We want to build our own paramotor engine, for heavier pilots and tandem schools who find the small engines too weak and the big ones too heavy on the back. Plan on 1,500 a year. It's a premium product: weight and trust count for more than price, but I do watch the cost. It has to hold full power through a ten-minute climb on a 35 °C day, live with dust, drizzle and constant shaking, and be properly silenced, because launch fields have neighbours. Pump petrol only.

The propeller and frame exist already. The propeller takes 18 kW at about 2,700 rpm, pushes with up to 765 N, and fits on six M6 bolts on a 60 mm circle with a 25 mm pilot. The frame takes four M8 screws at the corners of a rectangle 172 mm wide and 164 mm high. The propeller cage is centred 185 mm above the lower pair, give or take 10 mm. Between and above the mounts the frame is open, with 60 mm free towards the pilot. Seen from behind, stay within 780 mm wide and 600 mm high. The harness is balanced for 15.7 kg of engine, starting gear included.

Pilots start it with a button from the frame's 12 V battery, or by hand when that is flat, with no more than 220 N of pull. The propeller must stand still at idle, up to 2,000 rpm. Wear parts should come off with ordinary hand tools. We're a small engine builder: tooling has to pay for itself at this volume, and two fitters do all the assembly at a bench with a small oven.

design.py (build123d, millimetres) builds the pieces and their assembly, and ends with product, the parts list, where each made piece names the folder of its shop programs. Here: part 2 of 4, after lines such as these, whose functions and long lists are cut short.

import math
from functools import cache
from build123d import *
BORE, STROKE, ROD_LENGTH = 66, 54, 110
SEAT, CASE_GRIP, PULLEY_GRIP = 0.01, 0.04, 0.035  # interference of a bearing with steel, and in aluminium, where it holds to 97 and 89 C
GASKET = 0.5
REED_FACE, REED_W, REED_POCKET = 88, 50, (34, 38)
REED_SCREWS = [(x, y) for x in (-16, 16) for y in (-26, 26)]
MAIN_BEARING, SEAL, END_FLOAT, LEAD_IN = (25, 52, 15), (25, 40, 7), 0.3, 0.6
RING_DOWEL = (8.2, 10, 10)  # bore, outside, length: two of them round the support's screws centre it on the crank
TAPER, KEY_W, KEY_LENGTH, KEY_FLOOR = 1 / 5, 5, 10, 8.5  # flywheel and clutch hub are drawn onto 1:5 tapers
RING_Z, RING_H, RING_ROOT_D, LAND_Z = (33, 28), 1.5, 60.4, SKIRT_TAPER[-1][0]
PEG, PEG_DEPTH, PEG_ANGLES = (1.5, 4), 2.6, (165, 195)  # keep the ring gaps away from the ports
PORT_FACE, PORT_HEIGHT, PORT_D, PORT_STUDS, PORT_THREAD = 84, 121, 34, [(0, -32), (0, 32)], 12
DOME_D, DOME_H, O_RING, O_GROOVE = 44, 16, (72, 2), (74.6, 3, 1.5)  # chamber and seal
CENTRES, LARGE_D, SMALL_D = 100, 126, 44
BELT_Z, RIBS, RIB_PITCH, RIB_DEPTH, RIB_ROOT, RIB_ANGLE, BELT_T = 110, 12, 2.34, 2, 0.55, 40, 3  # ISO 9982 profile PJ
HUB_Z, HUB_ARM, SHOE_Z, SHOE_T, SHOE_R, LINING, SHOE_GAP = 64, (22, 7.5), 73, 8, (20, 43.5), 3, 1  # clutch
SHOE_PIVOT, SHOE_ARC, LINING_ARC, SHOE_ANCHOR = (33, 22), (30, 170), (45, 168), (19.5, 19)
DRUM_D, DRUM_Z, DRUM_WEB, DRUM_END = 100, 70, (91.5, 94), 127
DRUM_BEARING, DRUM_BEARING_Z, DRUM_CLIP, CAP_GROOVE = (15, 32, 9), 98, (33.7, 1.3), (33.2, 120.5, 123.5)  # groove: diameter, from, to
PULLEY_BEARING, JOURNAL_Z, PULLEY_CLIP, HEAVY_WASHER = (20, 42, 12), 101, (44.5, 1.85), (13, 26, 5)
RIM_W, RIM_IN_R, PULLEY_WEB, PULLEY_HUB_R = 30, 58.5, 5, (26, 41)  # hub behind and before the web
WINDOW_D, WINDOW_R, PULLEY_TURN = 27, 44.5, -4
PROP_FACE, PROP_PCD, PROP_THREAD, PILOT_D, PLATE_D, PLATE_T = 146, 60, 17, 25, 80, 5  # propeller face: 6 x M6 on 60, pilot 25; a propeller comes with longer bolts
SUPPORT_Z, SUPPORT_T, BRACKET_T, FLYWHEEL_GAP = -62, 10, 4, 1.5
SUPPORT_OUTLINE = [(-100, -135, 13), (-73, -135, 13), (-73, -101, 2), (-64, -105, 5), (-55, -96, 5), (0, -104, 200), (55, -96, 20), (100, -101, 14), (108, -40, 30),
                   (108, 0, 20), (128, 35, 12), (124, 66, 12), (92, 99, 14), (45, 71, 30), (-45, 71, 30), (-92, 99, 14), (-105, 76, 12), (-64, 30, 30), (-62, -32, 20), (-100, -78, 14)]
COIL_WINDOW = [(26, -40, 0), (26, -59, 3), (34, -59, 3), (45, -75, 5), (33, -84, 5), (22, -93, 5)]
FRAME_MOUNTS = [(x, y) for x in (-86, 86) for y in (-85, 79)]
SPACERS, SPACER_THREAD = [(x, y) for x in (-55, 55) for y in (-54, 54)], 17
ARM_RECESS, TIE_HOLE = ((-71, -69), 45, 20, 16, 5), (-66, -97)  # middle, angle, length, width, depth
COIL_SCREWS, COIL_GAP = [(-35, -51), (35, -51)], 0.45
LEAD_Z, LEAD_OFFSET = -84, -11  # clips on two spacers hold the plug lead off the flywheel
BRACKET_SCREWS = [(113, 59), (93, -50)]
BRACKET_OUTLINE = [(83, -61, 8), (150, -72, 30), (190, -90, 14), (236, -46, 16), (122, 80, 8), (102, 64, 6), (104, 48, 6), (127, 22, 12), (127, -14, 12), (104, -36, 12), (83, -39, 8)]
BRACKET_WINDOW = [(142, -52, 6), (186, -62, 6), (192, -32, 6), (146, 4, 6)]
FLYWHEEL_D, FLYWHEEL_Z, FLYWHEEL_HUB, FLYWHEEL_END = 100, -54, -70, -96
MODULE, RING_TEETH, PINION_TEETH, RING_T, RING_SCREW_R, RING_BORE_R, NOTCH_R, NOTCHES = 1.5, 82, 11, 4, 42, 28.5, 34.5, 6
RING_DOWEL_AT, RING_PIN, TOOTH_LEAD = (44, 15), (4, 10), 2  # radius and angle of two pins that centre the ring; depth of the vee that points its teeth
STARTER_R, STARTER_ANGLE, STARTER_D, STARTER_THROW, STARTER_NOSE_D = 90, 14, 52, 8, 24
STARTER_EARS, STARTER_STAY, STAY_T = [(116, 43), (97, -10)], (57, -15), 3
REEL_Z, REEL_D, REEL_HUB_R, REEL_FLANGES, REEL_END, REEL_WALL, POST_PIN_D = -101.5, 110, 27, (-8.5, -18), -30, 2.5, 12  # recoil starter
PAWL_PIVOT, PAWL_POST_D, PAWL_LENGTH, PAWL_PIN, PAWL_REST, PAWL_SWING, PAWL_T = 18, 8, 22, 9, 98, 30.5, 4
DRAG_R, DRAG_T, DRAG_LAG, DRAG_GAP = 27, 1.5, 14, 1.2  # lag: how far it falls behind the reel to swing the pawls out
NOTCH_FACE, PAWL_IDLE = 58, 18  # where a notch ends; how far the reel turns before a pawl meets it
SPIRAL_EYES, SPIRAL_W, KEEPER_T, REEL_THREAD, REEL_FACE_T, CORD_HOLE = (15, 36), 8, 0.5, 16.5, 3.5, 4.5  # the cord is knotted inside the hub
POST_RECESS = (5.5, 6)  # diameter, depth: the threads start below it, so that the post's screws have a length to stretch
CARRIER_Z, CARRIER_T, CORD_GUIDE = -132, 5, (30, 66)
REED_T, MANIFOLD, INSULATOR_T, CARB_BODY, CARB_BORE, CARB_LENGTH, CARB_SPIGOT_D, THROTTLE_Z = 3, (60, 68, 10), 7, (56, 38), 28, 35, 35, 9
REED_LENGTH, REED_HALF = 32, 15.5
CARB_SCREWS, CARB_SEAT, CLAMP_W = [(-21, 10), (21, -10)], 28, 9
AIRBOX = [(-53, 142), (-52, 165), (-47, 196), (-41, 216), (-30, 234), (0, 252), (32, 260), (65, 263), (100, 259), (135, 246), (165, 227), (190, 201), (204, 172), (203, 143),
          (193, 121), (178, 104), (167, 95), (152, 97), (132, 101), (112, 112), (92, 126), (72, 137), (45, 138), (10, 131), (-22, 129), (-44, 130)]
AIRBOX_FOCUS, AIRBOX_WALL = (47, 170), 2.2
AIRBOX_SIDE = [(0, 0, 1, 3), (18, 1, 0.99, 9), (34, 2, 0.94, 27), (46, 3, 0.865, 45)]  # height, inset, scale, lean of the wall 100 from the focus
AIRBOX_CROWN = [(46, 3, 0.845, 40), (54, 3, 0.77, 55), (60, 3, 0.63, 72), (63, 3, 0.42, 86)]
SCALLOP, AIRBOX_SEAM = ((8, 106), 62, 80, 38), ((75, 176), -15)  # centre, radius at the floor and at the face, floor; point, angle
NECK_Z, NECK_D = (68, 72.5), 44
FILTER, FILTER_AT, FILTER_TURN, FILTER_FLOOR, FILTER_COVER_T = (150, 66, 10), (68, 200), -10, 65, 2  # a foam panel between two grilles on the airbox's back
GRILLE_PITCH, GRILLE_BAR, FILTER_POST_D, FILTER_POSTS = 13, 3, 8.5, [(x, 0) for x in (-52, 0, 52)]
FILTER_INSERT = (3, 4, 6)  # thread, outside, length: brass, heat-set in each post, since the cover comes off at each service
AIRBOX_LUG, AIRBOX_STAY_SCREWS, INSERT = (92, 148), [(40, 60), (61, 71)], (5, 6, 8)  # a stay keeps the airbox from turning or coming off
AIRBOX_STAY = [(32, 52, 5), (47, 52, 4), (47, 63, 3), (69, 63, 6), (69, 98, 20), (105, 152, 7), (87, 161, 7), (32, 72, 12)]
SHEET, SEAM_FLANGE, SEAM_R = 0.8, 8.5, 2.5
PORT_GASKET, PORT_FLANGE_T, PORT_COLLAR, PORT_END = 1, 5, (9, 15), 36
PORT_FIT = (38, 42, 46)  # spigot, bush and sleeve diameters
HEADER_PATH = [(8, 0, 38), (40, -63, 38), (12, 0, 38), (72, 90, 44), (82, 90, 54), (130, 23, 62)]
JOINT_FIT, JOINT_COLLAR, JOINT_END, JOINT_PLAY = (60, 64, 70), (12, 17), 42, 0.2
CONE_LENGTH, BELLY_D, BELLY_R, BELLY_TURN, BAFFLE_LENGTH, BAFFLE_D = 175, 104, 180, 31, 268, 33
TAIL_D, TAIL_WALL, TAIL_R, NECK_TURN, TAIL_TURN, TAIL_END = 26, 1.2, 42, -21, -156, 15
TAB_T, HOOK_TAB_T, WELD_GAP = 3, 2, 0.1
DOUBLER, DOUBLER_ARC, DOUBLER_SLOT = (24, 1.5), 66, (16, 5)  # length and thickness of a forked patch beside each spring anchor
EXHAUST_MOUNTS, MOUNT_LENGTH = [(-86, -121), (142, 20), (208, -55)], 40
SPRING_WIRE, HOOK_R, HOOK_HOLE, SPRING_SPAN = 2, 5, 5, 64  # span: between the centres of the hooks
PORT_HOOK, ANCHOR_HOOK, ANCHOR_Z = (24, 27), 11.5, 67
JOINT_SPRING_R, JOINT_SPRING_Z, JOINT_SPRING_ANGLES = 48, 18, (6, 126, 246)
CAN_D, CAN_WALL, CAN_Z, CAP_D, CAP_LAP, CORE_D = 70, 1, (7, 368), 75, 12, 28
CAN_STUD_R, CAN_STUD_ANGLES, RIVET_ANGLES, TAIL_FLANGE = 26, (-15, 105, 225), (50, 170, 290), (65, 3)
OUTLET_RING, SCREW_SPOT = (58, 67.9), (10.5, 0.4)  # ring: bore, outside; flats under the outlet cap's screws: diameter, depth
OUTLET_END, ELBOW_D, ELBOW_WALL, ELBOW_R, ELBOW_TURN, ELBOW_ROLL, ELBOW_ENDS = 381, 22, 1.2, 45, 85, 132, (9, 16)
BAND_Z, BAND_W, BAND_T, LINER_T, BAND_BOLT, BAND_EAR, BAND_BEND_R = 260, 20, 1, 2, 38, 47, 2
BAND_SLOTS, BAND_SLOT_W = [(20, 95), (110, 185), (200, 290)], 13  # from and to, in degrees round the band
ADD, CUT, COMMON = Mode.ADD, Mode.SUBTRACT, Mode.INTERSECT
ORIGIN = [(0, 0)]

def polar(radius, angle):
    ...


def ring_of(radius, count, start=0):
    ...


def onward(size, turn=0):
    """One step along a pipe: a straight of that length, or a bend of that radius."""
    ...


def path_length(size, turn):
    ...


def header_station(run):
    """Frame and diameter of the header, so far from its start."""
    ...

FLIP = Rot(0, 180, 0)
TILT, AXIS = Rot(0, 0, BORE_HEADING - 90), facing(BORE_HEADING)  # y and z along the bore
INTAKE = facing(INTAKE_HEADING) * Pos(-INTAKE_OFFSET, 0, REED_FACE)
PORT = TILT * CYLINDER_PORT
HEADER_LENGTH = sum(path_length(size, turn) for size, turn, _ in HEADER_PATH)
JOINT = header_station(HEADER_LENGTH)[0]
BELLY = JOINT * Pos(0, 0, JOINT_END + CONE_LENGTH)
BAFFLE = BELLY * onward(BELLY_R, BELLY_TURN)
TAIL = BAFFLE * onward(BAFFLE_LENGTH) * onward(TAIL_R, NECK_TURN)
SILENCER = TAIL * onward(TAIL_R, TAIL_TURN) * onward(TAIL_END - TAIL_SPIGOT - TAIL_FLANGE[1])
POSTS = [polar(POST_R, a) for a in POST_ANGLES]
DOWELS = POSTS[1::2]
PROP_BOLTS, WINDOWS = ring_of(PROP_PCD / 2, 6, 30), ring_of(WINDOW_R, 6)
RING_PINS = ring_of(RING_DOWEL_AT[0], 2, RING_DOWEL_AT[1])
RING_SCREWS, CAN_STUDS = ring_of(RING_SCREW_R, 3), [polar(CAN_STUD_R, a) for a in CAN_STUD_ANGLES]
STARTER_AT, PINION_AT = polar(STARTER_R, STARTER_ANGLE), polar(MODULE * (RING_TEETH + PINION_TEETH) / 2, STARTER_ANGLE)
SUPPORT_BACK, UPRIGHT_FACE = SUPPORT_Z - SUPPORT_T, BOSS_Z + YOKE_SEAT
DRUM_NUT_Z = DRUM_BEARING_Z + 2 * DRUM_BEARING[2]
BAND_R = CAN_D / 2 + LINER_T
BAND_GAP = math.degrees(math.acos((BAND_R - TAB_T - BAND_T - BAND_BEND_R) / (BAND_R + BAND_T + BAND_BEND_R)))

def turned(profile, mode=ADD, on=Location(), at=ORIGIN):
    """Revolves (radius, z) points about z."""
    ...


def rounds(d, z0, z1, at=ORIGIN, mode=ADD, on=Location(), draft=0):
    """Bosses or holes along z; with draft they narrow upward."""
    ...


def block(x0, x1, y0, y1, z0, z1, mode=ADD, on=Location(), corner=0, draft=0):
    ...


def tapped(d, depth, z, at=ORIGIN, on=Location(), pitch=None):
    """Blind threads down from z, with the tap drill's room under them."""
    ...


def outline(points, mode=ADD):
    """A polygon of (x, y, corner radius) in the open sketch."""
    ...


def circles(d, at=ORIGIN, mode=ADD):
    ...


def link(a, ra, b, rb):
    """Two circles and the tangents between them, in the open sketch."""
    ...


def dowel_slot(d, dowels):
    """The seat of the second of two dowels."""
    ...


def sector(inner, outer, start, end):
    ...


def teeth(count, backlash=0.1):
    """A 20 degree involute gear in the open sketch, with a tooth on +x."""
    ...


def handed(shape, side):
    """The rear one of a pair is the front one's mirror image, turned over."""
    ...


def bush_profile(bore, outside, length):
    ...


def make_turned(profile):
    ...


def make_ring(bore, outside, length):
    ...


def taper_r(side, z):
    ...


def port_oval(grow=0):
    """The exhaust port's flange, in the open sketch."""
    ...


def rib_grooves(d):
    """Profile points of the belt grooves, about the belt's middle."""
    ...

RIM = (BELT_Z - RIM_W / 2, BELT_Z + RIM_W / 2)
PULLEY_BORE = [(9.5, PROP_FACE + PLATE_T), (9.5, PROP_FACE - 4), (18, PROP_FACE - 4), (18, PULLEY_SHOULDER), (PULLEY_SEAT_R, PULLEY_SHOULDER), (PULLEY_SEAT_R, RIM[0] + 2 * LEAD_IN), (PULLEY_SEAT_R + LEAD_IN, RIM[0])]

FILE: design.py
def pulley_outside(grooves=()):
    return [(LARGE_D / 2 - 0.5, RIM[0]), (LARGE_D / 2, RIM[0] + 0.5), *grooves, (LARGE_D / 2, RIM[1] - 0.5), (LARGE_D / 2 - 0.5, RIM[1]), (PULLEY_HUB_R[1], RIM[1]), (PULLEY_HUB_R[1], PROP_FACE - 1.5),
            (PULLEY_HUB_R[1] - 1.5, PROP_FACE), (PILOT_D / 2 - 0.03, PROP_FACE), (PILOT_D / 2 - 0.03, PROP_FACE + PLATE_T)]


def make_large_pulley():
    with BuildPart() as pulley:
        turned(pulley_outside(rib_grooves(LARGE_D)) + PULLEY_BORE)
        rounds(PULLEY_CLIP[0], JOURNAL_Z - PULLEY_CLIP[1], JOURNAL_Z, mode=CUT)
        for hub, z in zip(PULLEY_HUB_R, (RIM[0], BELT_Z + PULLEY_WEB / 2)):
            turned(bush_profile(2 * hub, 2 * RIM_IN_R, (RIM_W - PULLEY_WEB) / 2), CUT, Pos(0, 0, z))
        rounds(WINDOW_D, RIM[0], PROP_FACE, WINDOWS, CUT)
        tapped(6, PROP_THREAD, PROP_FACE, PROP_BOLTS)
    return pulley.part


PLATE_PROFILE = [(PILOT_D / 2, 0), (PLATE_D / 2, 0), (PLATE_D / 2, PLATE_T - 1), (PLATE_D / 2 - 1, PLATE_T), (PILOT_D / 2 + 0.5, PLATE_T), (PILOT_D / 2, PLATE_T - 0.5)]


def make_prop_plate():
    with BuildPart() as plate:
        turned(PLATE_PROFILE)
        rounds(6.6, 0, PLATE_T, PROP_BOLTS, CUT)
    return plate.part


DRUM_IN_R = SHOE_R[1] + LINING + SHOE_GAP
DRUM_SEAT_R = (DRUM_BEARING[1] - SEAT) / 2
DRUM_BORE = [(DRUM_SEAT_R + LEAD_IN / 2, DRUM_END), (DRUM_SEAT_R, DRUM_END - LEAD_IN), (DRUM_SEAT_R, DRUM_BEARING_Z), (13.5, DRUM_BEARING_Z), (13.5, DRUM_WEB[0]), (DRUM_IN_R, DRUM_WEB[0]), (DRUM_IN_R, DRUM_Z)]


def drum_outside(grooves=()):
    return [(DRUM_D / 2, DRUM_Z), (DRUM_D / 2, DRUM_WEB[1] - 1), (DRUM_D / 2 - 1, DRUM_WEB[1]), (SMALL_D / 2, DRUM_WEB[1]), *grooves, (SMALL_D / 2, DRUM_END - 1), (SMALL_D / 2 - 1, DRUM_END)]


def make_drum():
    """Clutch drum and small pulley in one."""
    with BuildPart() as drum:
        turned(drum_outside(rib_grooves(SMALL_D)) + DRUM_BORE)
        rounds(DRUM_CLIP[0], DRUM_NUT_Z, DRUM_NUT_Z + DRUM_CLIP[1], mode=CUT)
        rounds(*CAP_GROOVE, mode=CUT)
    return drum.part


CAP_OUTSIDE = [(0, 5.3), (14.5, 5.3), (16.5, 4.5), (17, 1.5), (17, 0), (15.95, 0), (15.9, -3.7), (16.45, -3.7), (16.45, -4.4), (15.7, -7)]  # with a snap bead
CAP_INSIDE = [(14.4, -7), (14.1, 3.5), (0, 3.5)]


def make_pulley_cap():
    return make_turned(CAP_OUTSIDE + CAP_INSIDE)


SHOE_PIVOTS = ring_of(SHOE_PIVOT[0], 2, SHOE_PIVOT[1])
SHOE_ANCHORS = [(s * SHOE_ANCHOR[0], SHOE_ANCHOR[1]) for s in (-1, 1)]
HUB_R = SHOE_PIVOT[0] + HUB_ARM[1] + 0.5
HUB_END = SHOE_Z + SHOE_T
HUB_PROFILE = [(taper_r(1, HUB_Z), HUB_Z), (HUB_R, HUB_Z), (HUB_R, SHOE_Z), (SHOE_R[0], SHOE_Z), (SHOE_R[0], HUB_END), (taper_r(1, HUB_END), HUB_END)]
DRUM_SPACER = [(11, HUB_END), (13, HUB_END), (13, DRUM_BEARING_Z - 1), (10, DRUM_BEARING_Z - 1), (10, DRUM_BEARING_Z), (7.55, DRUM_BEARING_Z), (7.55, DRUM_BEARING_Z - 3),
               (9.8, DRUM_BEARING_Z - 4), (11, DRUM_BEARING_Z - 8)]  # through it and the drum's bearings the nut draws the hub onto its taper
KEYWAY_TO = KEY_FLOOR + KEY_W + 0.3


def hub_arms():
    with BuildSketch() as plan:
        for pivot in SHOE_PIVOTS:
            link((0, 0), HUB_ARM[0], pivot, HUB_ARM[1])
    return plan.face()


def make_clutch_hub():
    with BuildPart() as hub:
        turned(HUB_PROFILE)
        extrude(hub_arms(), DRUM_END, (0, 0, 1), mode=COMMON)
        block(-KEY_W / 2, KEY_W / 2, 0, KEYWAY_TO, HUB_Z, HUB_END, CUT)
        rounds(6, HUB_Z, SHOE_Z, SHOE_PIVOTS, CUT)
    return hub.part


def make_shoe():
    with BuildPart() as shoe:
        with BuildSketch():
            sector(*SHOE_R, *SHOE_ARC)
            circles(18, SHOE_PIVOTS[:1])
            circles(8.05, SHOE_PIVOTS[:1], CUT)
            circles(4, SHOE_ANCHORS, CUT)
        extrude(amount=SHOE_T)
    return shoe.part


# Support and starters

DOWEL_FIT, RING_PIN_FIT = RING_DOWEL[1] + 0.02, RING_PIN[0] + 0.03
SUPPORT_FITS = {DOWEL_FIT: DOWELS[:1], STARTER_NOSE_D + 0.03: [PINION_AT]}  # reamed in one jig: they set the starter's mesh


def make_support():
    with BuildPart() as support:
        with BuildSketch():
            outline(SUPPORT_OUTLINE)
            Circle(FLYWHEEL_D / 2 + FLYWHEEL_GAP, mode=CUT)
            outline(COIL_WINDOW + [(-x, y, r) for x, y, r in COIL_WINDOW[::-1]], CUT)
            for d, at in SUPPORT_FITS.items():
                circles(d, at, CUT)
            add(dowel_slot(DOWEL_FIT, DOWELS), mode=CUT)
            circles(9, POSTS + EXHAUST_MOUNTS[:1], CUT)
            circles(8, FRAME_MOUNTS + BRACKET_SCREWS, CUT)
            circles(6.6, SPACERS, CUT)
            circles(6, STARTER_EARS + AIRBOX_STAY_SCREWS, CUT)
            circles(5, COIL_SCREWS, CUT)
            circles(4.2, [TIE_HOLE], CUT)
        extrude(amount=SUPPORT_T)
        extrude(arm_recesses(), -ARM_RECESS[4], mode=CUT)
    return support.part


def arm_recesses():
    (x, y), angle, length, width, _ = ARM_RECESS
    with BuildSketch(Plane.XY.offset(SUPPORT_T)) as plan:
        for way in (1, -1):
            with Locations((way * x, y)):
                RectangleRounded(length, width, 5, rotation=way * angle)
    return plan.sketch


def make_exhaust_bracket():
    with BuildPart() as bracket:
        with BuildSketch():
            outline(BRACKET_OUTLINE)
            outline(BRACKET_WINDOW, CUT)
            circles(9, BRACKET_SCREWS + EXHAUST_MOUNTS[1:], CUT)
        extrude(amount=BRACKET_T)
    return bracket.part


def make_starter_stay():
    """Holds the motor's tail."""
    with BuildPart() as stay:
        with BuildSketch():
            link(POSTS[0], 8, STARTER_AT, 16)
            link(STARTER_STAY, 6.5, STARTER_AT, 16)
            Polygon(STARTER_STAY, STARTER_AT, POSTS[0], align=None)
            Circle(DRUM_D / 2 + 1.5, mode=CUT)
            circles(22.3, [STARTER_AT], CUT)
            circles(9, POSTS[:1], CUT)
            circles(6.6, [STARTER_STAY], CUT)
        extrude(amount=STAY_T)
    return stay.part


def pawl_point(along, swing=0):
    x, y = polar(along, PAWL_REST - swing)
    return PAWL_PIVOT + x, y


SLOT_ENDS = Vector(pawl_point(PAWL_PIN)), Vector(pawl_point(PAWL_PIN, PAWL_SWING)).rotate(Axis.Z, DRAG_LAG)  # the pawl's pin in the drag plate, at rest and swung out
SLOT_WAY = (SLOT_ENDS[1] - SLOT_ENDS[0]).normalized()

def ring_notches():
    """The starter ring's bore with its dog notches, cut from the open sketch."""
    Circle(RING_BORE_R, mode=CUT)
    for k in range(NOTCHES):
        face = NOTCH_FACE - STARTER_ANGLE + 360 * k / NOTCHES
        outline([(*polar(20, face), 0), (*polar(20, face - 46), 0), (*polar(RING_BORE_R - 1, face - 46), 0), (*polar(NOTCH_R, face - 24), 8), (*polar(NOTCH_R, face), 1.5)], CUT)


TOOTH_ROOT_R, TOOTH_GAPS = MODULE * (RING_TEETH / 2 - 1.25), [360 * (k + 0.5) / RING_TEETH for k in range(RING_TEETH)]

def make_starter_ring(cut_teeth=True):
    with BuildPart(mode=Mode.PRIVATE) as vee:  # chamfers both sides of a gap where the pinion enters
        with BuildSketch(Plane.YZ):
            Polygon((0, -TOOTH_LEAD), (TOOTH_LEAD, 0), (-TOOTH_LEAD, 0), align=None)
        extrude(amount=3 * MODULE)
        turned([(0, -TOOTH_LEAD), (TOOTH_LEAD, 0), (0, 0)])
    with BuildPart() as ring:
        with BuildSketch():
            teeth(RING_TEETH) if cut_teeth else Circle(MODULE * (RING_TEETH / 2 + 1))
            ring_notches()
            circles(6.6, RING_SCREWS, CUT)
            circles(RING_PIN_FIT, RING_PINS[:1], CUT)
            add(dowel_slot(RING_PIN_FIT, RING_PINS), mode=CUT)
            circles(16, [polar(RING_SCREW_R + 5, 30 * k) for k in range(12) if k % 4], CUT)
        extrude(amount=RING_T)
        if cut_teeth:
            with Locations(*[Rot(0, 0, a) * Pos(TOOTH_ROOT_R + 0.3, 0, RING_T) for a in TOOTH_GAPS]):
                add(vee.part, mode=CUT)
    return ring.part


CORD_ENTRY = Pos(0, -REEL_HUB_R - 0.3, (sum(REEL_FLANGES) - REEL_WALL) / 2) * Rot(90, 0, 0)


def make_reel(drilled=True):
    """Origin on the face that carries the pawls."""
    w, hub, rim, (front, back) = REEL_WALL, REEL_HUB_R, REEL_D / 2, REEL_FLANGES
    bore = POST_PIN_D / 2 + 0.15
    with BuildPart() as reel:
        turned([(bore, 0), (hub - 0.3, 0), (hub, front), (rim, front), (rim, front - w), (hub + 0.3, front - w - 0.5), (hub + 0.3, back + 0.5), (rim, back), (rim, back - w), (43, back - w), (42.8, REEL_END), (40.7, REEL_END),
                (40.5, back - w), (hub - 2.3, back - w), (hub - 2.7, -REEL_FACE_T), (bore + 3.1, -REEL_FACE_T), (bore + 2.6, REEL_END), (bore + 0.3, REEL_END)])
        rounds(PAWL_POST_D, 0, PAWL_T + 0.4, ring_of(PAWL_PIVOT, 2), draft=0.6)
        rounds(3, -1, PAWL_T + 0.4, ring_of(PAWL_PIVOT, 2), CUT, draft=-1)
        rounds(4, 0, back - w - REEL_END, [(-SPIRAL_EYES[1], 0)], on=Pos(0, 0, back - w) * FLIP, draft=0.6)
        if drilled:
            rounds(CORD_HOLE, -2 * w, 1, mode=CUT, on=CORD_ENTRY)
    return reel.part


def make_spring_keeper():
    """Shuts the reel's hub: the knot lies on one side of it and the rewind spring on the other."""
    with BuildPart() as keeper:
        with BuildSketch():
            Circle(SPIRAL_EYES[1] + 4.2)
            circles(POST_PIN_D + 6.5, mode=CUT)
            circles(4.3, [(SPIRAL_EYES[1], 0)], CUT)
        extrude(amount=KEEPER_T)
    return keeper.part


def make_pawl():
    """Origin on its pivot."""
    with BuildPart() as pawl:
        with BuildSketch():
            link((0, 0), PAWL_POST_D / 2 + 3, (PAWL_LENGTH - 2, 0), 2)
            circles(PAWL_POST_D + 0.3, mode=CUT)
            circles(3, [(PAWL_PIN, 0)], CUT)
        extrude(amount=PAWL_T)
    return pawl.part


def make_drag_plate():
    """Its slots run on a little, so that the ring's notch stops a loaded pawl and the pin carries nothing."""
    near, far = SLOT_ENDS[0], SLOT_ENDS[1] + SLOT_WAY * 0.6
    with BuildPart() as plate:
        with BuildSketch():
            Circle(DRAG_R)
            circles(8.3, mode=CUT)
            with PolarLocations(0, 2):
                SlotCenterPoint((near + far) / 2, far, 3.3, mode=CUT)
        extrude(amount=DRAG_T)
    return plate.part


DRAG_Z = REEL_Z + PAWL_T + 0.5
POST_FOOT, POST_END = CARRIER_Z - CARRIER_T + 0.4, DRAG_Z + DRAG_T + DRAG_GAP
POST_PROFILE = [(0, POST_FOOT), (5 + SEAT, POST_FOOT), (5 + SEAT, CARRIER_Z), (POST_PIN_D / 2, CARRIER_Z), (POST_PIN_D / 2, DRAG_Z), (4, DRAG_Z), (4, POST_END), (0, POST_END)]


def make_reel_post():
    with BuildPart() as post:
        turned(POST_PROFILE)
        for end in (Pos(0, 0, POST_END), Pos(0, 0, POST_FOOT) * FLIP):
            tapped(5, REEL_THREAD, 0, on=end)
            rounds(POST_RECESS[0], -POST_RECESS[1], 0, mode=CUT, on=end)
    return post.part


def make_carrier():
    with BuildPart() as carrier:
        with BuildSketch():
            for end in SPACERS:
                link((0, 0), 19, end, 9)
            link((22, 22), 9, CORD_GUIDE, 7)
            circles(10, mode=CUT)
            circles(6.6, SPACERS, CUT)
            circles(6, [CORD_GUIDE], CUT)
            circles(4, [(SPIRAL_EYES[0], 0)], CUT)
        extrude(amount=CARRIER_T)
    return carrier.part


SPACER_LENGTH = SUPPORT_BACK - CARRIER_Z
SPACER_PROFILE = [(0, 0), (6.5, 0), (7, 0.5), (7, SPACER_LENGTH - 0.5), (6.5, SPACER_LENGTH), (0, SPACER_LENGTH)]


def make_spacer():
    with BuildPart() as spacer:
        turned(SPACER_PROFILE)
        tapped(6, SPACER_THREAD, SPACER_LENGTH)
        tapped(6, SPACER_THREAD, 0, on=FLIP)
    return spacer.part


# Intake

def reed_flange():
    RectangleRounded(REED_W - 2, MANIFOLD[1] - 2, 4)
    circles(5.5, REED_SCREWS, CUT)


def make_reed_gasket():
    """Its window fits the reed block, and leaves a land inside the threads of the carburettor's screws."""
    with BuildPart() as gasket:
        with BuildSketch():
            reed_flange()
            RectangleRounded(2 * REED_HALF + 0.5, REED_POCKET[1], 1, mode=CUT)
        extrude(amount=GASKET)
    return gasket.part


def make_carb_plate(thickness):
    """The insulator under the carburettor, and the gasket on each side of it; they end flush with the flange."""
    with BuildPart() as plate:
        with BuildSketch():
            RectangleRounded(MANIFOLD[0], CARB_BODY[1], 5)
            circles(CARB_BORE, mode=CUT)
            circles(6.6, CARB_SCREWS, CUT)
        extrude(amount=thickness)
    return plate.part


def make_manifold():
    w, h, t = MANIFOLD
    with BuildPart() as manifold:
        block(-w / 2, w / 2, -h / 2, h / 2, 0, t, corner=10)
        rounds(CARB_BORE, 0, t, mode=CUT)
        rounds(5.5, 0, t, REED_SCREWS, CUT)
        rounds(6, 0, t, CARB_SCREWS, CUT)
    return manifold.part


FILTER_PLACE = Pos(*FILTER_AT) * Rot(0, 0, FILTER_TURN)


def filter_outline(grow=0, mode=ADD):
    SlotOverall(FILTER[0] + 2 * grow, FILTER[1] + 2 * grow, mode=mode)


def grille():
    """The openings on each side of the foam."""
    with BuildSketch(mode=Mode.PRIVATE) as plan:
        with GridLocations(GRILLE_PITCH, FILTER[1] / 2, 10, 2):
            Rectangle(GRILLE_PITCH - GRILLE_BAR, FILTER[1] / 2 - GRILLE_BAR)
        filter_outline(-4, COMMON)
        circles(FILTER_POST_D + 3, FILTER_POSTS, CUT)
    return plan.sketch


def airbox_loft(rows, wall=0):
    """A smooth body through the outline, drawn in row by row; with wall, the room inside it."""
    points, focus = [Vector(p) for p in AIRBOX], Vector(AIRBOX_FOCUS)
    normals = [(points[(k + 1) % len(points)] - points[k - 1]).normalized().rotate(Axis.Z, -90) for k in range(len(points))]
    with BuildPart() as body:
        for z, inset, size, lean in rows:
            slopes = [math.tan(math.radians(lean)) * (focus - p).dot(n) / 100 for p, n in zip(points, normals)]
            row = [focus + (p + n * inset - focus) * size + n * wall * (math.hypot(1, s) - s) for p, n, s in zip(points, normals, slopes)]
            with BuildSketch(Plane.XY.offset(z - wall)):
                with BuildLine():
                    add(Edge.make_spline(row, periodic=True, parameters=list(range(len(points) + 1))))
                make_face()
        loft()
    return body.part


@cache
def airbox_body(side, wall=0):
    """The solid form of the front (1) or rear (-1) half; with wall, the room inside it."""
    centre, floor_r, face_r, floor = SCALLOP
    with BuildPart() as body:
        add(airbox_loft(AIRBOX_SIDE, wall))
        add(crown := airbox_loft(AIRBOX_CROWN, wall))
        if side > 0 and not wall:
            with BuildPart(mode=Mode.PRIVATE) as seam:
                add(crown.moved(Pos(0, 0, 0.6)))
                block(-200, 200, -0.6, 0.6, 0, 70, COMMON, Pos(*AIRBOX_SEAM[0]) * Rot(0, 0, AIRBOX_SEAM[1]))
            add(seam.part)
        if side > 0:
            turned([(0, floor - wall), (floor_r + wall / 2, floor - wall), (face_r + wall * 1.3, 66), (0, 66)], CUT, Pos(*centre))
        else:
            with BuildSketch(Plane(FILTER_PLACE * Pos(0, 0, floor))):
                filter_outline(AIRBOX_WALL + 0.6 - wall)
            extrude(amount=FILTER_FLOOR - floor + (-wall if wall else FILTER[2]), taper=1)
    return body.part


def airbox_openings(side):
    """Neck, lug and filter tray: what they add, and what they cut."""
    tray, lug = FILTER_PLACE * Pos(0, 0, FILTER_FLOOR), -SUPPORT_BACK
    with BuildPart() as collars:
        turned([(0, NECK_Z[0]), (NECK_D / 2, NECK_Z[0]), (NECK_D / 2 + 3, NECK_Z[0] + 0.4), (NECK_D / 2 + 3, NECK_Z[1] + 8), (0, NECK_Z[1] + 8)], on=INTAKE)
        split(bisect_by=Plane.XY)
        if side < 0:
            rounds(2 * INSERT[1], AIRBOX_CROWN[-1][0] - 2, lug, [AIRBOX_LUG], draft=1)
    with BuildPart() as holes:
        rounds(NECK_D, NECK_Z[0] - 6, NECK_Z[1] + 12, on=INTAKE)
        if side < 0:
            with BuildSketch(Plane(tray)):
                filter_outline()
            extrude(amount=FILTER[2], taper=-1)
            rounds(FILTER_POST_D, 0, FILTER[2], FILTER_POSTS, CUT, tray, draft=1)
            rounds(FILTER_INSERT[1], 0.5, FILTER[2], FILTER_POSTS, on=tray)
            extrude(tray * grille(), -AIRBOX_WALL - 1, (0, 0, 1))
            rounds(INSERT[1], lug - INSERT[2] - 1, lug, [AIRBOX_LUG])
    return collars.part, holes.part


@cache
def make_airbox(side):
    collars, holes = airbox_openings(side)
    with BuildPart() as shell:
        add(airbox_body(side))
        add(collars)
        add(airbox_body(side, AIRBOX_WALL), mode=CUT)
        add(holes, mode=CUT)
    return handed(shell.part, side)


def make_filter():
    with BuildPart() as foam:
        with BuildSketch():
            filter_outline(0.5)
            circles(FILTER_POST_D - 0.5, FILTER_POSTS, CUT)
        extrude(amount=FILTER[2])
    return foam.part


def make_filter_cover():
    with BuildPart() as cover:
        with BuildSketch():
            filter_outline(AIRBOX_WALL)
            add(grille(), mode=CUT)
            circles(3.4, FILTER_POSTS, CUT)
        extrude(amount=FILTER_COVER_T)
    return cover.part


def make_airbox_stay():
    with BuildPart() as stay:
        with BuildSketch():
            outline(AIRBOX_STAY)
            circles(6.6, AIRBOX_STAY_SCREWS, CUT)
            circles(5.5, [AIRBOX_LUG], CUT)
        extrude(amount=STAY_T)
    return stay.part


# Exhaust

def make_port_gasket():
    with BuildPart() as gasket:
        with BuildSketch():
            port_oval(-1)
            circles(PORT_D, mode=CUT)
            circles(9, PORT_STUDS, CUT)
        extrude(amount=PORT_GASKET)
    return gasket.part


def make_port_flange():
    x, y = PORT_HOOK
    with BuildPart() as flange:
        with BuildSketch():
            edge = [(x + 2.5, -y - 7, 4), (x + 2.5, y + 7, 4), (0, PORT_STUDS[1][1] + 11, 12)]
            outline(edge + [(-a, -b, r) for a, b, r in edge])
            circles(PORT_FIT[0] + 0.2, mode=CUT)
            circles(9, PORT_STUDS, CUT)
            circles(HOOK_HOLE, [(a * (x - HOOK_R), b * y) for a in (-1, 1) for b in (-1, 1)], CUT)
        extrude(amount=PORT_FLANGE_T)
    return flange.part


def port_spigot_profile():
    r, bore, back, end = PORT_FIT[0] / 2, PORT_D / 2, PORT_GASKET + PORT_FLANGE_T, PORT_END - 5
    return [(bore, PORT_GASKET), (r, PORT_GASKET), (r, back), (r + 2.5, back), (r + 2.5, PORT_COLLAR[0]), (r, PORT_COLLAR[0]), (r, end - 0.5), (r - 0.5, end), (bore, end)]


def joint_bush_profile(fit, collar, end):
    bore, r, rim = (fit[0] + JOINT_PLAY) / 2, (fit[1] - JOINT_PLAY) / 2, fit[2] / 2
    return [(bore, collar[0]), (rim - 0.5, collar[0]), (rim, collar[0] + 0.5), (rim, collar[1]), (r, collar[1]), (r, end), (bore, end)]


def port_sleeve_profile():
    _, bore, d = PORT_FIT
    throat = HEADER_PATH[0][2] / 2 - SHEET
    return [(bore / 2, PORT_COLLAR[1]), (d / 2, PORT_COLLAR[1]), (d / 2, PORT_END - 1), (d / 2 - 1, PORT_END), (throat, PORT_END), (throat, PORT_END - 3), (bore / 2, PORT_END - 3)]


def header_spigot_profile():
    r, end = JOINT_FIT[0] / 2, JOINT_END - 8
    throat, collar = HEADER_PATH[-1][2] / 2 - SHEET, JOINT_COLLAR[0]
    return [(throat, 0), (r + 3.7, 0), (r + 3.7, 2.5), (r + 2.5, 4), (r + 2.5, collar), (r, collar), (r, end - 0.5), (r - 0.5, end), (r - 1.2, end), (r - 1.2, collar - 2), (throat, collar - 4)]


def chamber_sleeve_profile():
    _, bore, d = JOINT_FIT
    return [(bore / 2, JOINT_COLLAR[1]), (d / 2 - 0.5, JOINT_COLLAR[1]), (d / 2 - 0.5, JOINT_END - 4), (d / 2 + 1, JOINT_END - 2.5), (d / 2 + 1, JOINT_END), (bore / 2, JOINT_END)]


PORT_BUSH = joint_bush_profile(PORT_FIT, PORT_COLLAR, PORT_END - 5)
JOINT_BUSH = joint_bush_profile(JOINT_FIT, JOINT_COLLAR, JOINT_END - 8)


def header_skin(d, inward, flange=SEAM_FLANGE):
    """One face of the header's sheet across the pipe: flange, radius, half round, radius, flange."""
    r, y = d / 2, SHEET + SEAM_R
    x = math.sqrt((r + SEAM_R) ** 2 - y ** 2)
    toe, heel = Vector(x, SHEET - inward), Vector(x, y) * ((r - inward) / (r + SEAM_R))
    mid = Vector(x, y) + ((toe + heel) / 2 - Vector(x, y)).normalized() * (SEAM_R + inward)
    tip, other = Vector(r + flange, toe.Y), lambda p: Vector(-p.X, p.Y)
    return [Edge.make_line(tip, toe), Edge.make_three_point_arc(toe, mid, heel), Edge.make_three_point_arc(heel, (0, r - inward), other(heel)),
            Edge.make_three_point_arc(other(heel), other(mid), other(toe)), Edge.make_line(other(toe), other(tip))]


HEADER_STATIONS = [header_station(HEADER_LENGTH * k / 40) for k in range(41)]


@cache
def make_header(side):
    with BuildPart() as shell:
        for place, d in HEADER_STATIONS:
            with BuildSketch(Plane(place)):
                with BuildLine():
                    outer, inner = header_skin(d, 0), header_skin(d, SHEET)
                    add(outer + inner)
                    Line(outer[0] @ 0, inner[0] @ 0)
                    Line(outer[-1] @ 1, inner[-1] @ 1)
                make_face()
        loft()
    return handed(shell.part, side)


@cache
def chamber_body(inward=0):
    """Widening cone, bent belly, narrowing cone and neck."""
    start, neck = JOINT * Pos(0, 0, JOINT_END), BAFFLE * onward(BAFFLE_LENGTH)
    with BuildPart() as body:
        turned([(0, 0), (JOINT_FIT[2] / 2 - inward, 0), (BELLY_D / 2 - inward, CONE_LENGTH), (0, CONE_LENGTH)], on=start * Rot(0, 0, -90))
        with BuildSketch(Plane(BELLY * Rot(0, 0, -90))):
            Circle(BELLY_D / 2 - inward)
        revolve(axis=Axis((BELLY * Pos(BELLY_R, 0, 0)).position, (0, 0, 1)), revolution_arc=BELLY_TURN)
        turned([(0, 0), (BELLY_D / 2 - inward, 0), (BAFFLE_D / 2 - inward, BAFFLE_LENGTH), (0, BAFFLE_LENGTH)], on=BAFFLE * Rot(0, 0, -90))
        for place, d in ((neck, BAFFLE_D), (TAIL, TAIL_D + 1)):
            with BuildSketch(Plane(place * Rot(0, 0, -90))):
                Circle(d / 2 - inward)
        loft()
        split(bisect_by=Plane.XY)
    return body.part


@cache
def make_chamber(side):
    with BuildPart() as shell:
        add(chamber_body())
        add(chamber_body(SHEET), mode=CUT)
        split(bisect_by=Plane.XY.offset(WELD_GAP / 2))
    return handed(shell.part, side)


def make_bent_tube(d, wall, lead, radius, turn, tail):
    """From the origin along z, bending toward +x."""
    with BuildPart() as tube:
        with BuildSketch(Plane.XY.offset(lead)):
            Circle(d / 2)
            Circle(d / 2 - wall, mode=CUT)
        revolve(axis=Axis((radius, 0, lead), (0, 1, 0)), revolution_arc=turn)
        if lead:
            turned(bush_profile(d - 2 * wall, d, lead))
        turned(bush_profile(d - 2 * wall, d, tail), on=onward(lead) * onward(radius, turn))
    return tube.part


def make_tail_pipe():
    return make_bent_tube(TAIL_D, TAIL_WALL, 0, TAIL_R, -TAIL_TURN, TAIL_END)


def make_tail_flange():
    with BuildPart() as flange:
        with BuildSketch():
            Circle(TAIL_FLANGE[0] / 2)
            circles(TAIL_D + 0.2, mode=CUT)
            circles(6.6, CAN_STUDS, CUT)
        extrude(amount=TAIL_FLANGE[1])
    return flange.part


def make_tab(shell, place, thickness, foot, top, holes, hole_d):
    """A plate that stands in the plane of place, its foot (from x, to x) cut to the shell below it."""
    skin = Compound(shell.faces().filter_by(lambda face: face.area > 1000))

    def height(x):
        rays = [Axis((place * Pos(x, 0, z)).position, Plane(place).y_dir) for z in (0, thickness)]
        hits = [(place.inverse() * Pos(point)).position.Y for ray in rays for point, _ in skin.find_intersection_points(ray)]
        return WELD_GAP + max(y for y in hits if y < top[0][1] + 20)

    with BuildPart() as tab:
        with BuildSketch():
            outline([(x, height(x), 0) for x in (foot[0] + (foot[1] - foot[0]) * k / 6 for k in range(7))] + top)
            circles(hole_d, holes, CUT)
        extrude(amount=thickness)
    return tab.part


def header_half(side):
    return make_header(side) if side > 0 else make_header(side).moved(FLIP)


def chamber_half(side):
    return make_chamber(side) if side > 0 else make_chamber(side).moved(FLIP)


HOOK_REACH = SPRING_SPAN / 2 + math.sqrt((HOOK_R - SPRING_WIRE / 2) ** 2 - (HOOK_TAB_T / 2) ** 2) + HOOK_HOLE / 2


def hook_place(angle, way):
    """A spring tab's plane: y outward from the joint's axis, x away from the joint."""
    return JOINT * Rot(0, 0, angle - 90) * Pos(0, 0, JOINT_SPRING_Z + way * HOOK_REACH) * Rot(0, -90 * way, 0) * Pos(0, 0, -HOOK_TAB_T / 2)

def make_hook_tab(angle, way):
    """On the chamber (way 1) or on the header (-1)."""
    shell, r = (chamber_half if way > 0 else header_half)(1 if angle < 180 else -1), JOINT_SPRING_R
    return make_tab(shell, hook_place(angle, way), HOOK_TAB_T, (3, 23), [(3, r + 6, 2), (-6, r + 5, 2), (-5.5, r - 3, 2)], [(0, r)], HOOK_HOLE)


def anchor_place(side):
    return PORT * Pos(0, 0, ANCHOR_Z + TAB_T * (side < 0)) * Rot(0 if side > 0 else 180, 0, 0)


def make_anchor():
    x, y = ANCHOR_HOOK, PORT_HOOK[1]
    return make_tab(header_half(1), anchor_place(1), TAB_T, (-x - 2.5, 5), [(x + 2.5, y - 7, 2), (x + 2.5, y + 6, 3), (-x - 2.5, y + 6, 3)], [(s * (x - HOOK_R), y) for s in (-1, 1)], HOOK_HOLE)

DOUBLER_R = HEADER_PATH[2][2] / 2 + WELD_GAP


def doubler_place(side):
    """At the end of the header's short straight, z pointing back to the port."""
    station = header_station(sum(path_length(size, turn) for size, turn, _ in HEADER_PATH[:3]))[0]
    return station * Rot(0, 0, side * (90 - DOUBLER_ARC / 2)) * Rot(180, 0, 0)


def make_doubler():
    (length, t), (slot, width) = DOUBLER, DOUBLER_SLOT
    half = math.degrees(width / 2 / (DOUBLER_R + t / 2))
    with BuildPart() as patch:
        with BuildSketch():
            sector(DOUBLER_R, DOUBLER_R + t, -DOUBLER_ARC / 2, DOUBLER_ARC / 2)
        extrude(amount=length)
        with BuildSketch(Plane.XY.offset(length - slot)):
            sector(DOUBLER_R - 1, DOUBLER_R + t + 1, -half, half)
        extrude(amount=slot, mode=CUT)
    return patch.part


MOUNT_Z = [SUPPORT_Z, SUPPORT_BACK, SUPPORT_BACK]
MOUNT_TABS = [(BELLY, (-7, 36), [(33, -7, 12), (2, 19, 15), (-22, 8, 14)], 1), (BAFFLE, (-24, 30), [(8, 18, 15), (-22, 12, 15)], 1), (BAFFLE, (-26, 24), [(12, 14, 12), (-14, 14, 12)], -1)]  # cone, foot, top, its side


def mount_tab_place(k):
    """Origin on the rubber mount, x along the cone, y away from it."""
    cone, _, _, way = MOUNT_TABS[k]
    return Plane((*EXHAUST_MOUNTS[k], MOUNT_Z[k] + MOUNT_LENGTH), Plane(cone).z_dir * way, (0, 0, 1)).location


def make_mount_tab(k):
    return make_tab(chamber_half(-1), mount_tab_place(k), TAB_T, *MOUNT_TABS[k][1:3], ORIGIN, 9)


BAND = SILENCER * Pos(0, 0, BAND_Z)
BAND_TAB = BAND * Pos(-BAND_BOLT, -BAND_R, 0) * Plane((0, 0, 0), (0, 0, 1), (0, 1, 0)).location


def make_band_tab():
    return make_tab(chamber_half(-1), BAND_TAB, TAB_T, (-16, 6), [(10, -8, 3), (9, 9, 6), (-10, 9, 6)], ORIGIN, 6.6)


# Silencer

RIVET_Z = (CAN_Z[0] + CAP_LAP / 2, CAN_Z[1] - CAP_LAP / 2)


def rivet_place(z, angle):
    return Rot(0, 0, angle) * Pos(CAP_D / 2, 0, z) * Rot(0, 90, 0)


def rivet_holes(z):
    """For rivets at the inlet, and for M5 screws at the outlet."""
    for angle in RIVET_ANGLES:
        rounds(4.1 if z == RIVET_Z[0] else 5.5, -8, 1, mode=CUT, on=rivet_place(z, angle))


CAP_R, CAP_BORE_R, CORE_SEAT_R = CAP_D / 2, CAN_D / 2 + 0.1, CORE_D / 2 + 0.1
INLET_CAP = [(TAIL_FLANGE[0] / 2 + 0.5, 0), (CAP_R - 1, 0), (CAP_R, 1), (CAP_R, CAN_Z[0] + CAP_LAP), (CAP_BORE_R, CAN_Z[0] + CAP_LAP), (CAP_BORE_R, CAN_Z[0]), (CORE_SEAT_R, CAN_Z[0]), (CORE_SEAT_R, CAN_Z[0] - 2),
             (TAIL_D / 2 + 0.2, CAN_Z[0] - 2), (TAIL_D / 2 + 0.2, TAIL_FLANGE[1]), (TAIL_FLANGE[0] / 2 + 0.5, TAIL_FLANGE[1])]
OUTLET_CAP = [(CAP_BORE_R, CAN_Z[1] - CAP_LAP), (CAP_R, CAN_Z[1] - CAP_LAP), (CAP_R, CAN_Z[1] + 4), (CAP_R - 8, OUTLET_END - 2), (16, OUTLET_END), (ELBOW_D / 2 + 0.1, OUTLET_END), (ELBOW_D / 2 + 0.1, OUTLET_END - 2),
              (CORE_SEAT_R, OUTLET_END - 2), (CORE_SEAT_R, OUTLET_END - 7), (CAP_R - 10, OUTLET_END - 7), (CAP_R - 5, CAN_Z[1]), (CAP_BORE_R, CAN_Z[1])]


def make_inlet_cap():
    with BuildPart() as cap:
        turned(INLET_CAP)
        rivet_holes(RIVET_Z[0])
        rounds(6, 0, CAN_Z[0], CAN_STUDS, CUT)
    return cap.part


def make_outlet_cap():
    with BuildPart() as cap:
        turned(OUTLET_CAP)
        rivet_holes(RIVET_Z[1])
        for angle in RIVET_ANGLES:
            rounds(SCREW_SPOT[0], -SCREW_SPOT[1], 1, mode=CUT, on=rivet_place(RIVET_Z[1], angle))
    return cap.part


def make_outlet_ring():
    """Lies in the sleeve between the packing and the outlet cap, and takes the cap's screws."""
    with BuildPart() as ring:
        turned(bush_profile(*OUTLET_RING, CAP_LAP), on=Pos(0, 0, CAN_Z[1] - CAP_LAP))
        for angle in RIVET_ANGLES:
            rounds(5, -12, 0, mode=CUT, on=rivet_place(RIVET_Z[1], angle))
    return ring.part


def make_elbow():
    return make_bent_tube(ELBOW_D, ELBOW_WALL, ELBOW_ENDS[0], ELBOW_R, ELBOW_TURN, ELBOW_ENDS[1])


def make_band():
    """A P-clamp whose ears point along -x."""
    r, t, bend = BAND_R, BAND_T, BAND_BEND_R
    knee = polar(r + t + bend, -90 - BAND_GAP)
    half = math.degrees(BAND_SLOT_W / 2 / (r + t / 2))
    with BuildPart() as hoop:
        with BuildSketch():
            sector(r, r + t, 0, 360 - BAND_GAP)
        extrude(amount=BAND_W / 2, both=True)
        for start, end in BAND_SLOTS:
            for angle in (start + half, end - half):
                rounds(BAND_SLOT_W - 0.2, r - 2, r + t + 0.5, mode=CUT, on=Rot(0, 0, angle) * Rot(0, 90, 0))
            with BuildSketch(Plane.XY.offset(-BAND_SLOT_W / 2)):
                sector(r - 0.5, r + t + 0.5, start + half, end - half)
            extrude(amount=BAND_SLOT_W, mode=CUT)
    with BuildPart() as band:
        with BuildSketch():
            with Locations(knee):
                with BuildSketch(mode=Mode.PRIVATE) as fold:
                    sector(bend, bend + t, -90, 90 - BAND_GAP)
                add(fold.sketch)
            for x, y in ((0, -r - t), (knee[0], TAB_T - r)):
                Polygon((-BAND_EAR, y), (x, y), (x, y + t), (-BAND_EAR, y + t), align=None)
        extrude(amount=BAND_W / 2, both=True)
        rounds(6.6, -r - 2, TAB_T - r + 2, [(-BAND_BOLT, 0)], CUT, Rot(-90, 0, 0))
        add(hoop.part, rotation=(0, 0, -90))
    return band.part


# Bought parts

SOCKET_HEADS = {5: (8.5, 4), 6: (10, 5), 8: (13, 6), 12: (18, 10)}
HEXAGONS, BUTTON_KEYS = {6: 10, 8: 13, 12: 19}, {3: 2, 5: 3}
EARTH_TAB_T = 0.8


def hexagon(flats, z0, z1, mode=ADD, on=Location()):
    with BuildSketch(Plane(on * Pos(0, 0, z0))) as plan:
        RegularPolygon(flats / 2, 6, major_radius=False)
    extrude(plan.sketch, z1 - z0, mode=mode)


@cache
def make_screw(d, length):
    head, key = SOCKET_HEADS[d]
    with BuildPart() as screw:
        turned([(0, -length), (d / 2 - 0.6, -length), (d / 2, 0.6 - length), (d / 2, 0), (head / 2, 0), (head / 2, d - 0.5), (head / 2 - 0.5, d), (0, d)])
        hexagon(key, d * 0.45, d, CUT)
    return screw.part


@cache
def make_button_screw(d, length):
    head = [(d * r, d * z) for r, z in ((0.5, 0), (0.95, 0), (0.95, 0.08), (0.86, 0.22), (0.66, 0.4), (0.38, 0.55), (0, 0.55))]
    with BuildPart() as screw:
        turned([(0, -length), (0.38 * d, -length), (d / 2, 0.12 * d - length), *head])
        hexagon(BUTTON_KEYS[d], 0.14 * d, d, CUT)
    return screw.part


def make_earth_tab():
    with BuildPart() as tab:
        rounds(12, 0, EARTH_TAB_T)
        block(0, 9, -4, 4, 0, EARTH_TAB_T)
        block(9 - EARTH_TAB_T, 9, -4, 4, 0, 10)
        rounds(6.4, 0, EARTH_TAB_T, mode=CUT)
    return tab.part


@cache
def make_bolt(length):
    """M6."""
    with BuildPart() as bolt:
        rounds(6, -length, 0)
        hexagon(HEXAGONS[6], 0, 4)
    return bolt.part


@cache
def make_nut(d, height, flange=0):
    flats = HEXAGONS[d]
    with BuildPart() as nut:
        hexagon(flats, 0, height)
        turned([(0, 0), (flats / 2, 0), (flats / 2 + 2, 1.4), (flats / 2 + 2, height - 1.4), (flats / 2, height), (0, height)], COMMON)
        if flange:
            turned([(0, 0), (flange / 2, 0), (flange / 2, 1.2), (flats / 2, 2.4), (0, 2.4)])
        rounds(d, 0, height, mode=CUT)
    return nut.part


@cache
def make_stud(d, length):
    return make_turned([(0, -length), (d / 2, -length), (d / 2, 0), (0, 0)])


def make_dowel(d, length):
    return make_turned([(0, 0), (d / 2, 0), (d / 2, length), (0, length)])


@cache
def make_grooved_pin(d, length, grip):
    """The raised grooves bite in a drilled hole over the length grip."""
    return make_turned([(0, 0), (d / 2 + 0.02, 0), (d / 2 + 0.02, grip), (d / 2, grip), (d / 2, length), (0, length)])


def make_bearing(size, corner=0):
    """Inner ring; outer ring with its balls and seals."""
    bore, outside, width = size
    race = round(bore + 0.32 * (outside - bore), 1)
    with BuildPart() as inner:
        turned(bush_profile(bore, race, width))
        if corner:
            fillet(inner.edges().filter_by(GeomType.CIRCLE).group_by(SortBy.RADIUS)[0], corner)
    return inner.part, make_ring(race + 0.6, outside, width)


def make_split_ring(bore, outside, height, gap):
    with BuildPart() as ring:
        turned(bush_profile(bore, outside, height))
        block(-outside, 0, -gap / 2, gap / 2, 0, height, CUT)
    return ring.part


def make_piston_ring():
    """Its gap is on +x, notched for the peg."""
    with BuildPart() as ring:
        add(make_split_ring(RING_ROOT_D + 0.6, BORE - 0.02, RING_H, 0.4), rotation=(0, 0, 180))
        block(0, RING_ROOT_D / 2 + PEG[1] - PEG_DEPTH + 0.2, -PEG[0] / 2 - 0.2, PEG[0] / 2 + 0.2, 0, RING_H, CUT)
    return ring.part


def make_key():
    with BuildPart() as key:
        with BuildSketch():
            SlotOverall(KEY_LENGTH, KEY_W, rotation=90)
        extrude(amount=KEY_W)
    return key.part


def make_o_ring():
    with BuildPart() as ring:
        Torus(sum(O_RING) / 2, O_RING[1] / 2)
    return ring.part


def make_plug():
    with BuildPart() as plug:
        turned([(0, -19), (7, -19), (7, 0), (10, 0), (10, 7), (7.5, 7), (7.5, 18), (0, 18)])
        hexagon(16, 7, 15)
    return plug.part


def make_plug_insulator(r=6):
    return make_turned([(0, 18), (r, 18), (r, 44), (3, 44), (3, 52), (0, 52)])


PLUG_CAP_ARM = Pos(0, 0, 59) * Rot(0, -90, 0)


def make_plug_cap():
    with BuildPart() as cap:
        rounds(17, 30, 58)
        turned([(0, -11), (8, -11), (9, -10), (9, 12), (5.5, 36), (7.5, 38), (7.5, 39.5), (0, 39.5)], on=PLUG_CAP_ARM)
        add(make_plug_insulator(5.8), mode=CUT)
    return cap.part


def make_belt():
    """483 PJ with twelve ribs, round both pulleys."""
    slant = math.degrees(math.asin((LARGE_D - SMALL_D) / 2 / CENTRES))
    with BuildPart() as belt:
        for d, y, start, arc in ((LARGE_D, CENTRES, -slant, 180 + 2 * slant), (SMALL_D, 0, 180 + slant, 180 - 2 * slant)):
            ribs = [(max(r, d / 2 - RIB_DEPTH + 0.3), z) for r, z in rib_grooves(d)]
            for angle, straight in ((start, False), (start + arc, True)):
                with BuildSketch(Plane(Pos(0, y) * Rot(0, 0, angle) * Plane.XZ.location)):
                    Polygon(*ribs, (d / 2 + BELT_T, ribs[-1][1]), (d / 2 + BELT_T, ribs[0][1]), align=None)
                if straight:
                    extrude(amount=CENTRES * math.cos(math.radians(slant)), dir=(*polar(1, angle + 90), 0))
                else:
                    revolve(axis=Axis((0, y, 0), (0, 0, 1)), revolution_arc=arc)
    return belt.part


def make_lining():
    with BuildPart() as lining:
        with BuildSketch():
            sector(SHOE_R[1], SHOE_R[1] + LINING, *LINING_ARC)
        extrude(amount=SHOE_T)
    return lining.part


def make_shoulder_screw():
    with BuildPart() as screw:
        turned([(0, -9), (3, -9), (3, 0), (3.99, 0), (3.99, 10.15), (6.5, 10.15), (6.5, 13.25), (0, 13.25)])
        block(-7, 7, -0.8, 0.8, 11.7, 14, CUT)
    return screw.part


def make_anchor_pin():
    with BuildPart() as pin:
        add(make_grooved_pin(4, SHOE_T + 8, SHOE_T))
        turned(bush_profile(2.8, 4, 2.6), CUT, Pos(0, 0, SHOE_T + 3.7))
    return pin.part


@cache
def make_spring(wire, r, span, coil, turns, tip):
    """An extension spring along z of mean radius r, wound in half turns, with a hook in the xz plane at each end."""
    knee, rise = 0.65 * wire, coil / turns / 2
    lean = Rot(math.degrees(math.asin(2 * knee / span)), 0, 0)
    with BuildPart() as spring:
        with BuildLine() as path:
            for k in range(2 * turns):
                way, z = (-1) ** k, k * rise - coil / 2
                ThreePointArc((way * r, 0, z), (0, way * math.hypot(r, rise / 2), z + rise / 2), (-way * r, 0, z + rise))
            for way in (1, -1):
                y, z = way * knee, way * span / 2
                TangentArc((r, 0, way * coil / 2), (r, y, way * coil / 2 + y), tangent=(0, way, 0))
                Line((r, y, way * coil / 2 + y), (r, y, z))
                ThreePointArc((r, y, z), (0, y, z + way * r), (-r, y, z))
                Line((-r, y, z), (-r, y, z - way * tip))
        route = lean * path.wire()
        with BuildSketch(Plane(route @ 0, z_dir=route % 0)):
            Circle(wire / 2)
        sweep(path=route)
    return spring.part


def make_rubber_mount(d, length):
    """M8 stud on top, M8 thread below."""
    with BuildPart() as mount:
        turned([(0, 0), (d / 2, 0), (d / 2, length), (4, length), (4, length + (13 if d < 30 else SUPPORT_T)), (0, length + (13 if d < 30 else SUPPORT_T))])
        rounds(8, 0, 12, mode=CUT)
    return mount.part


def make_flywheel():
    r = FLYWHEEL_D / 2
    with BuildPart() as wheel:
        turned([(taper_r(-1, FLYWHEEL_Z), FLYWHEEL_Z), (20, FLYWHEEL_Z), (20, FLYWHEEL_HUB + 6), (38, FLYWHEEL_HUB + 6), (40, SUPPORT_Z), (r, SUPPORT_Z), (r, FLYWHEEL_END), (35, FLYWHEEL_END), (35, FLYWHEEL_HUB),
                (taper_r(-1, FLYWHEEL_HUB), FLYWHEEL_HUB)])
        block(-KEY_W / 2, KEY_W / 2, 0, KEYWAY_TO, FLYWHEEL_HUB, FLYWHEEL_Z, CUT, TILT)
        rounds(6, FLYWHEEL_END, FLYWHEEL_END + 13, RING_SCREWS, CUT, Rot(0, 0, STARTER_ANGLE))
        rounds(RING_PIN[0] - SEAT, FLYWHEEL_END, FLYWHEEL_END + RING_PIN[1] - RING_T, RING_PINS, CUT, Rot(0, 0, STARTER_ANGLE))
    return wheel.part


def make_coil_iron():
    with BuildPart() as iron:
        with BuildSketch():
            outline([(-36, -45, 0), (-36, -95, 4), (36, -95, 4), (36, -45, 0)])
            circles(11, COIL_SCREWS)
            Circle(FLYWHEEL_D / 2 + COIL_GAP, mode=CUT)
            outline([(-23, -40, 0), (-23, -78, 0), (23, -78, 0), (23, -40, 0)], CUT)
            circles(5.5, COIL_SCREWS, CUT)
        extrude(amount=-8, dir=(0, 0, 1))
    return iron.part


def make_coil():
    with BuildPart() as coil:
        block(-23, 23, -78, -55, -20, 10)
        fillet(coil.edges().filter_by(Axis.X), 5)
        block(8, 14.3, -86, -78, -12.4, -11.6)  # 6.3 spade for the frame's kill switch, which points away from the flywheel
    return coil.part


def make_lead_clip():
    with BuildPart() as clip:
        turned(bush_profile(13.96, 16, 5), on=Pos(0, 0, -2.5))
        turned(bush_profile(6, 7.8, 5), on=Pos(LEAD_OFFSET, 2.5) * Rot(90, 0, 0))
    return clip.part


PINION_Z = FLYWHEEL_END + 2
STARTER_TERMINAL = Pos(*STARTER_AT, 30) * Rot(0, 0, 75) * Pos(STARTER_D / 2 - 1, 0) * Rot(0, 90, 0)
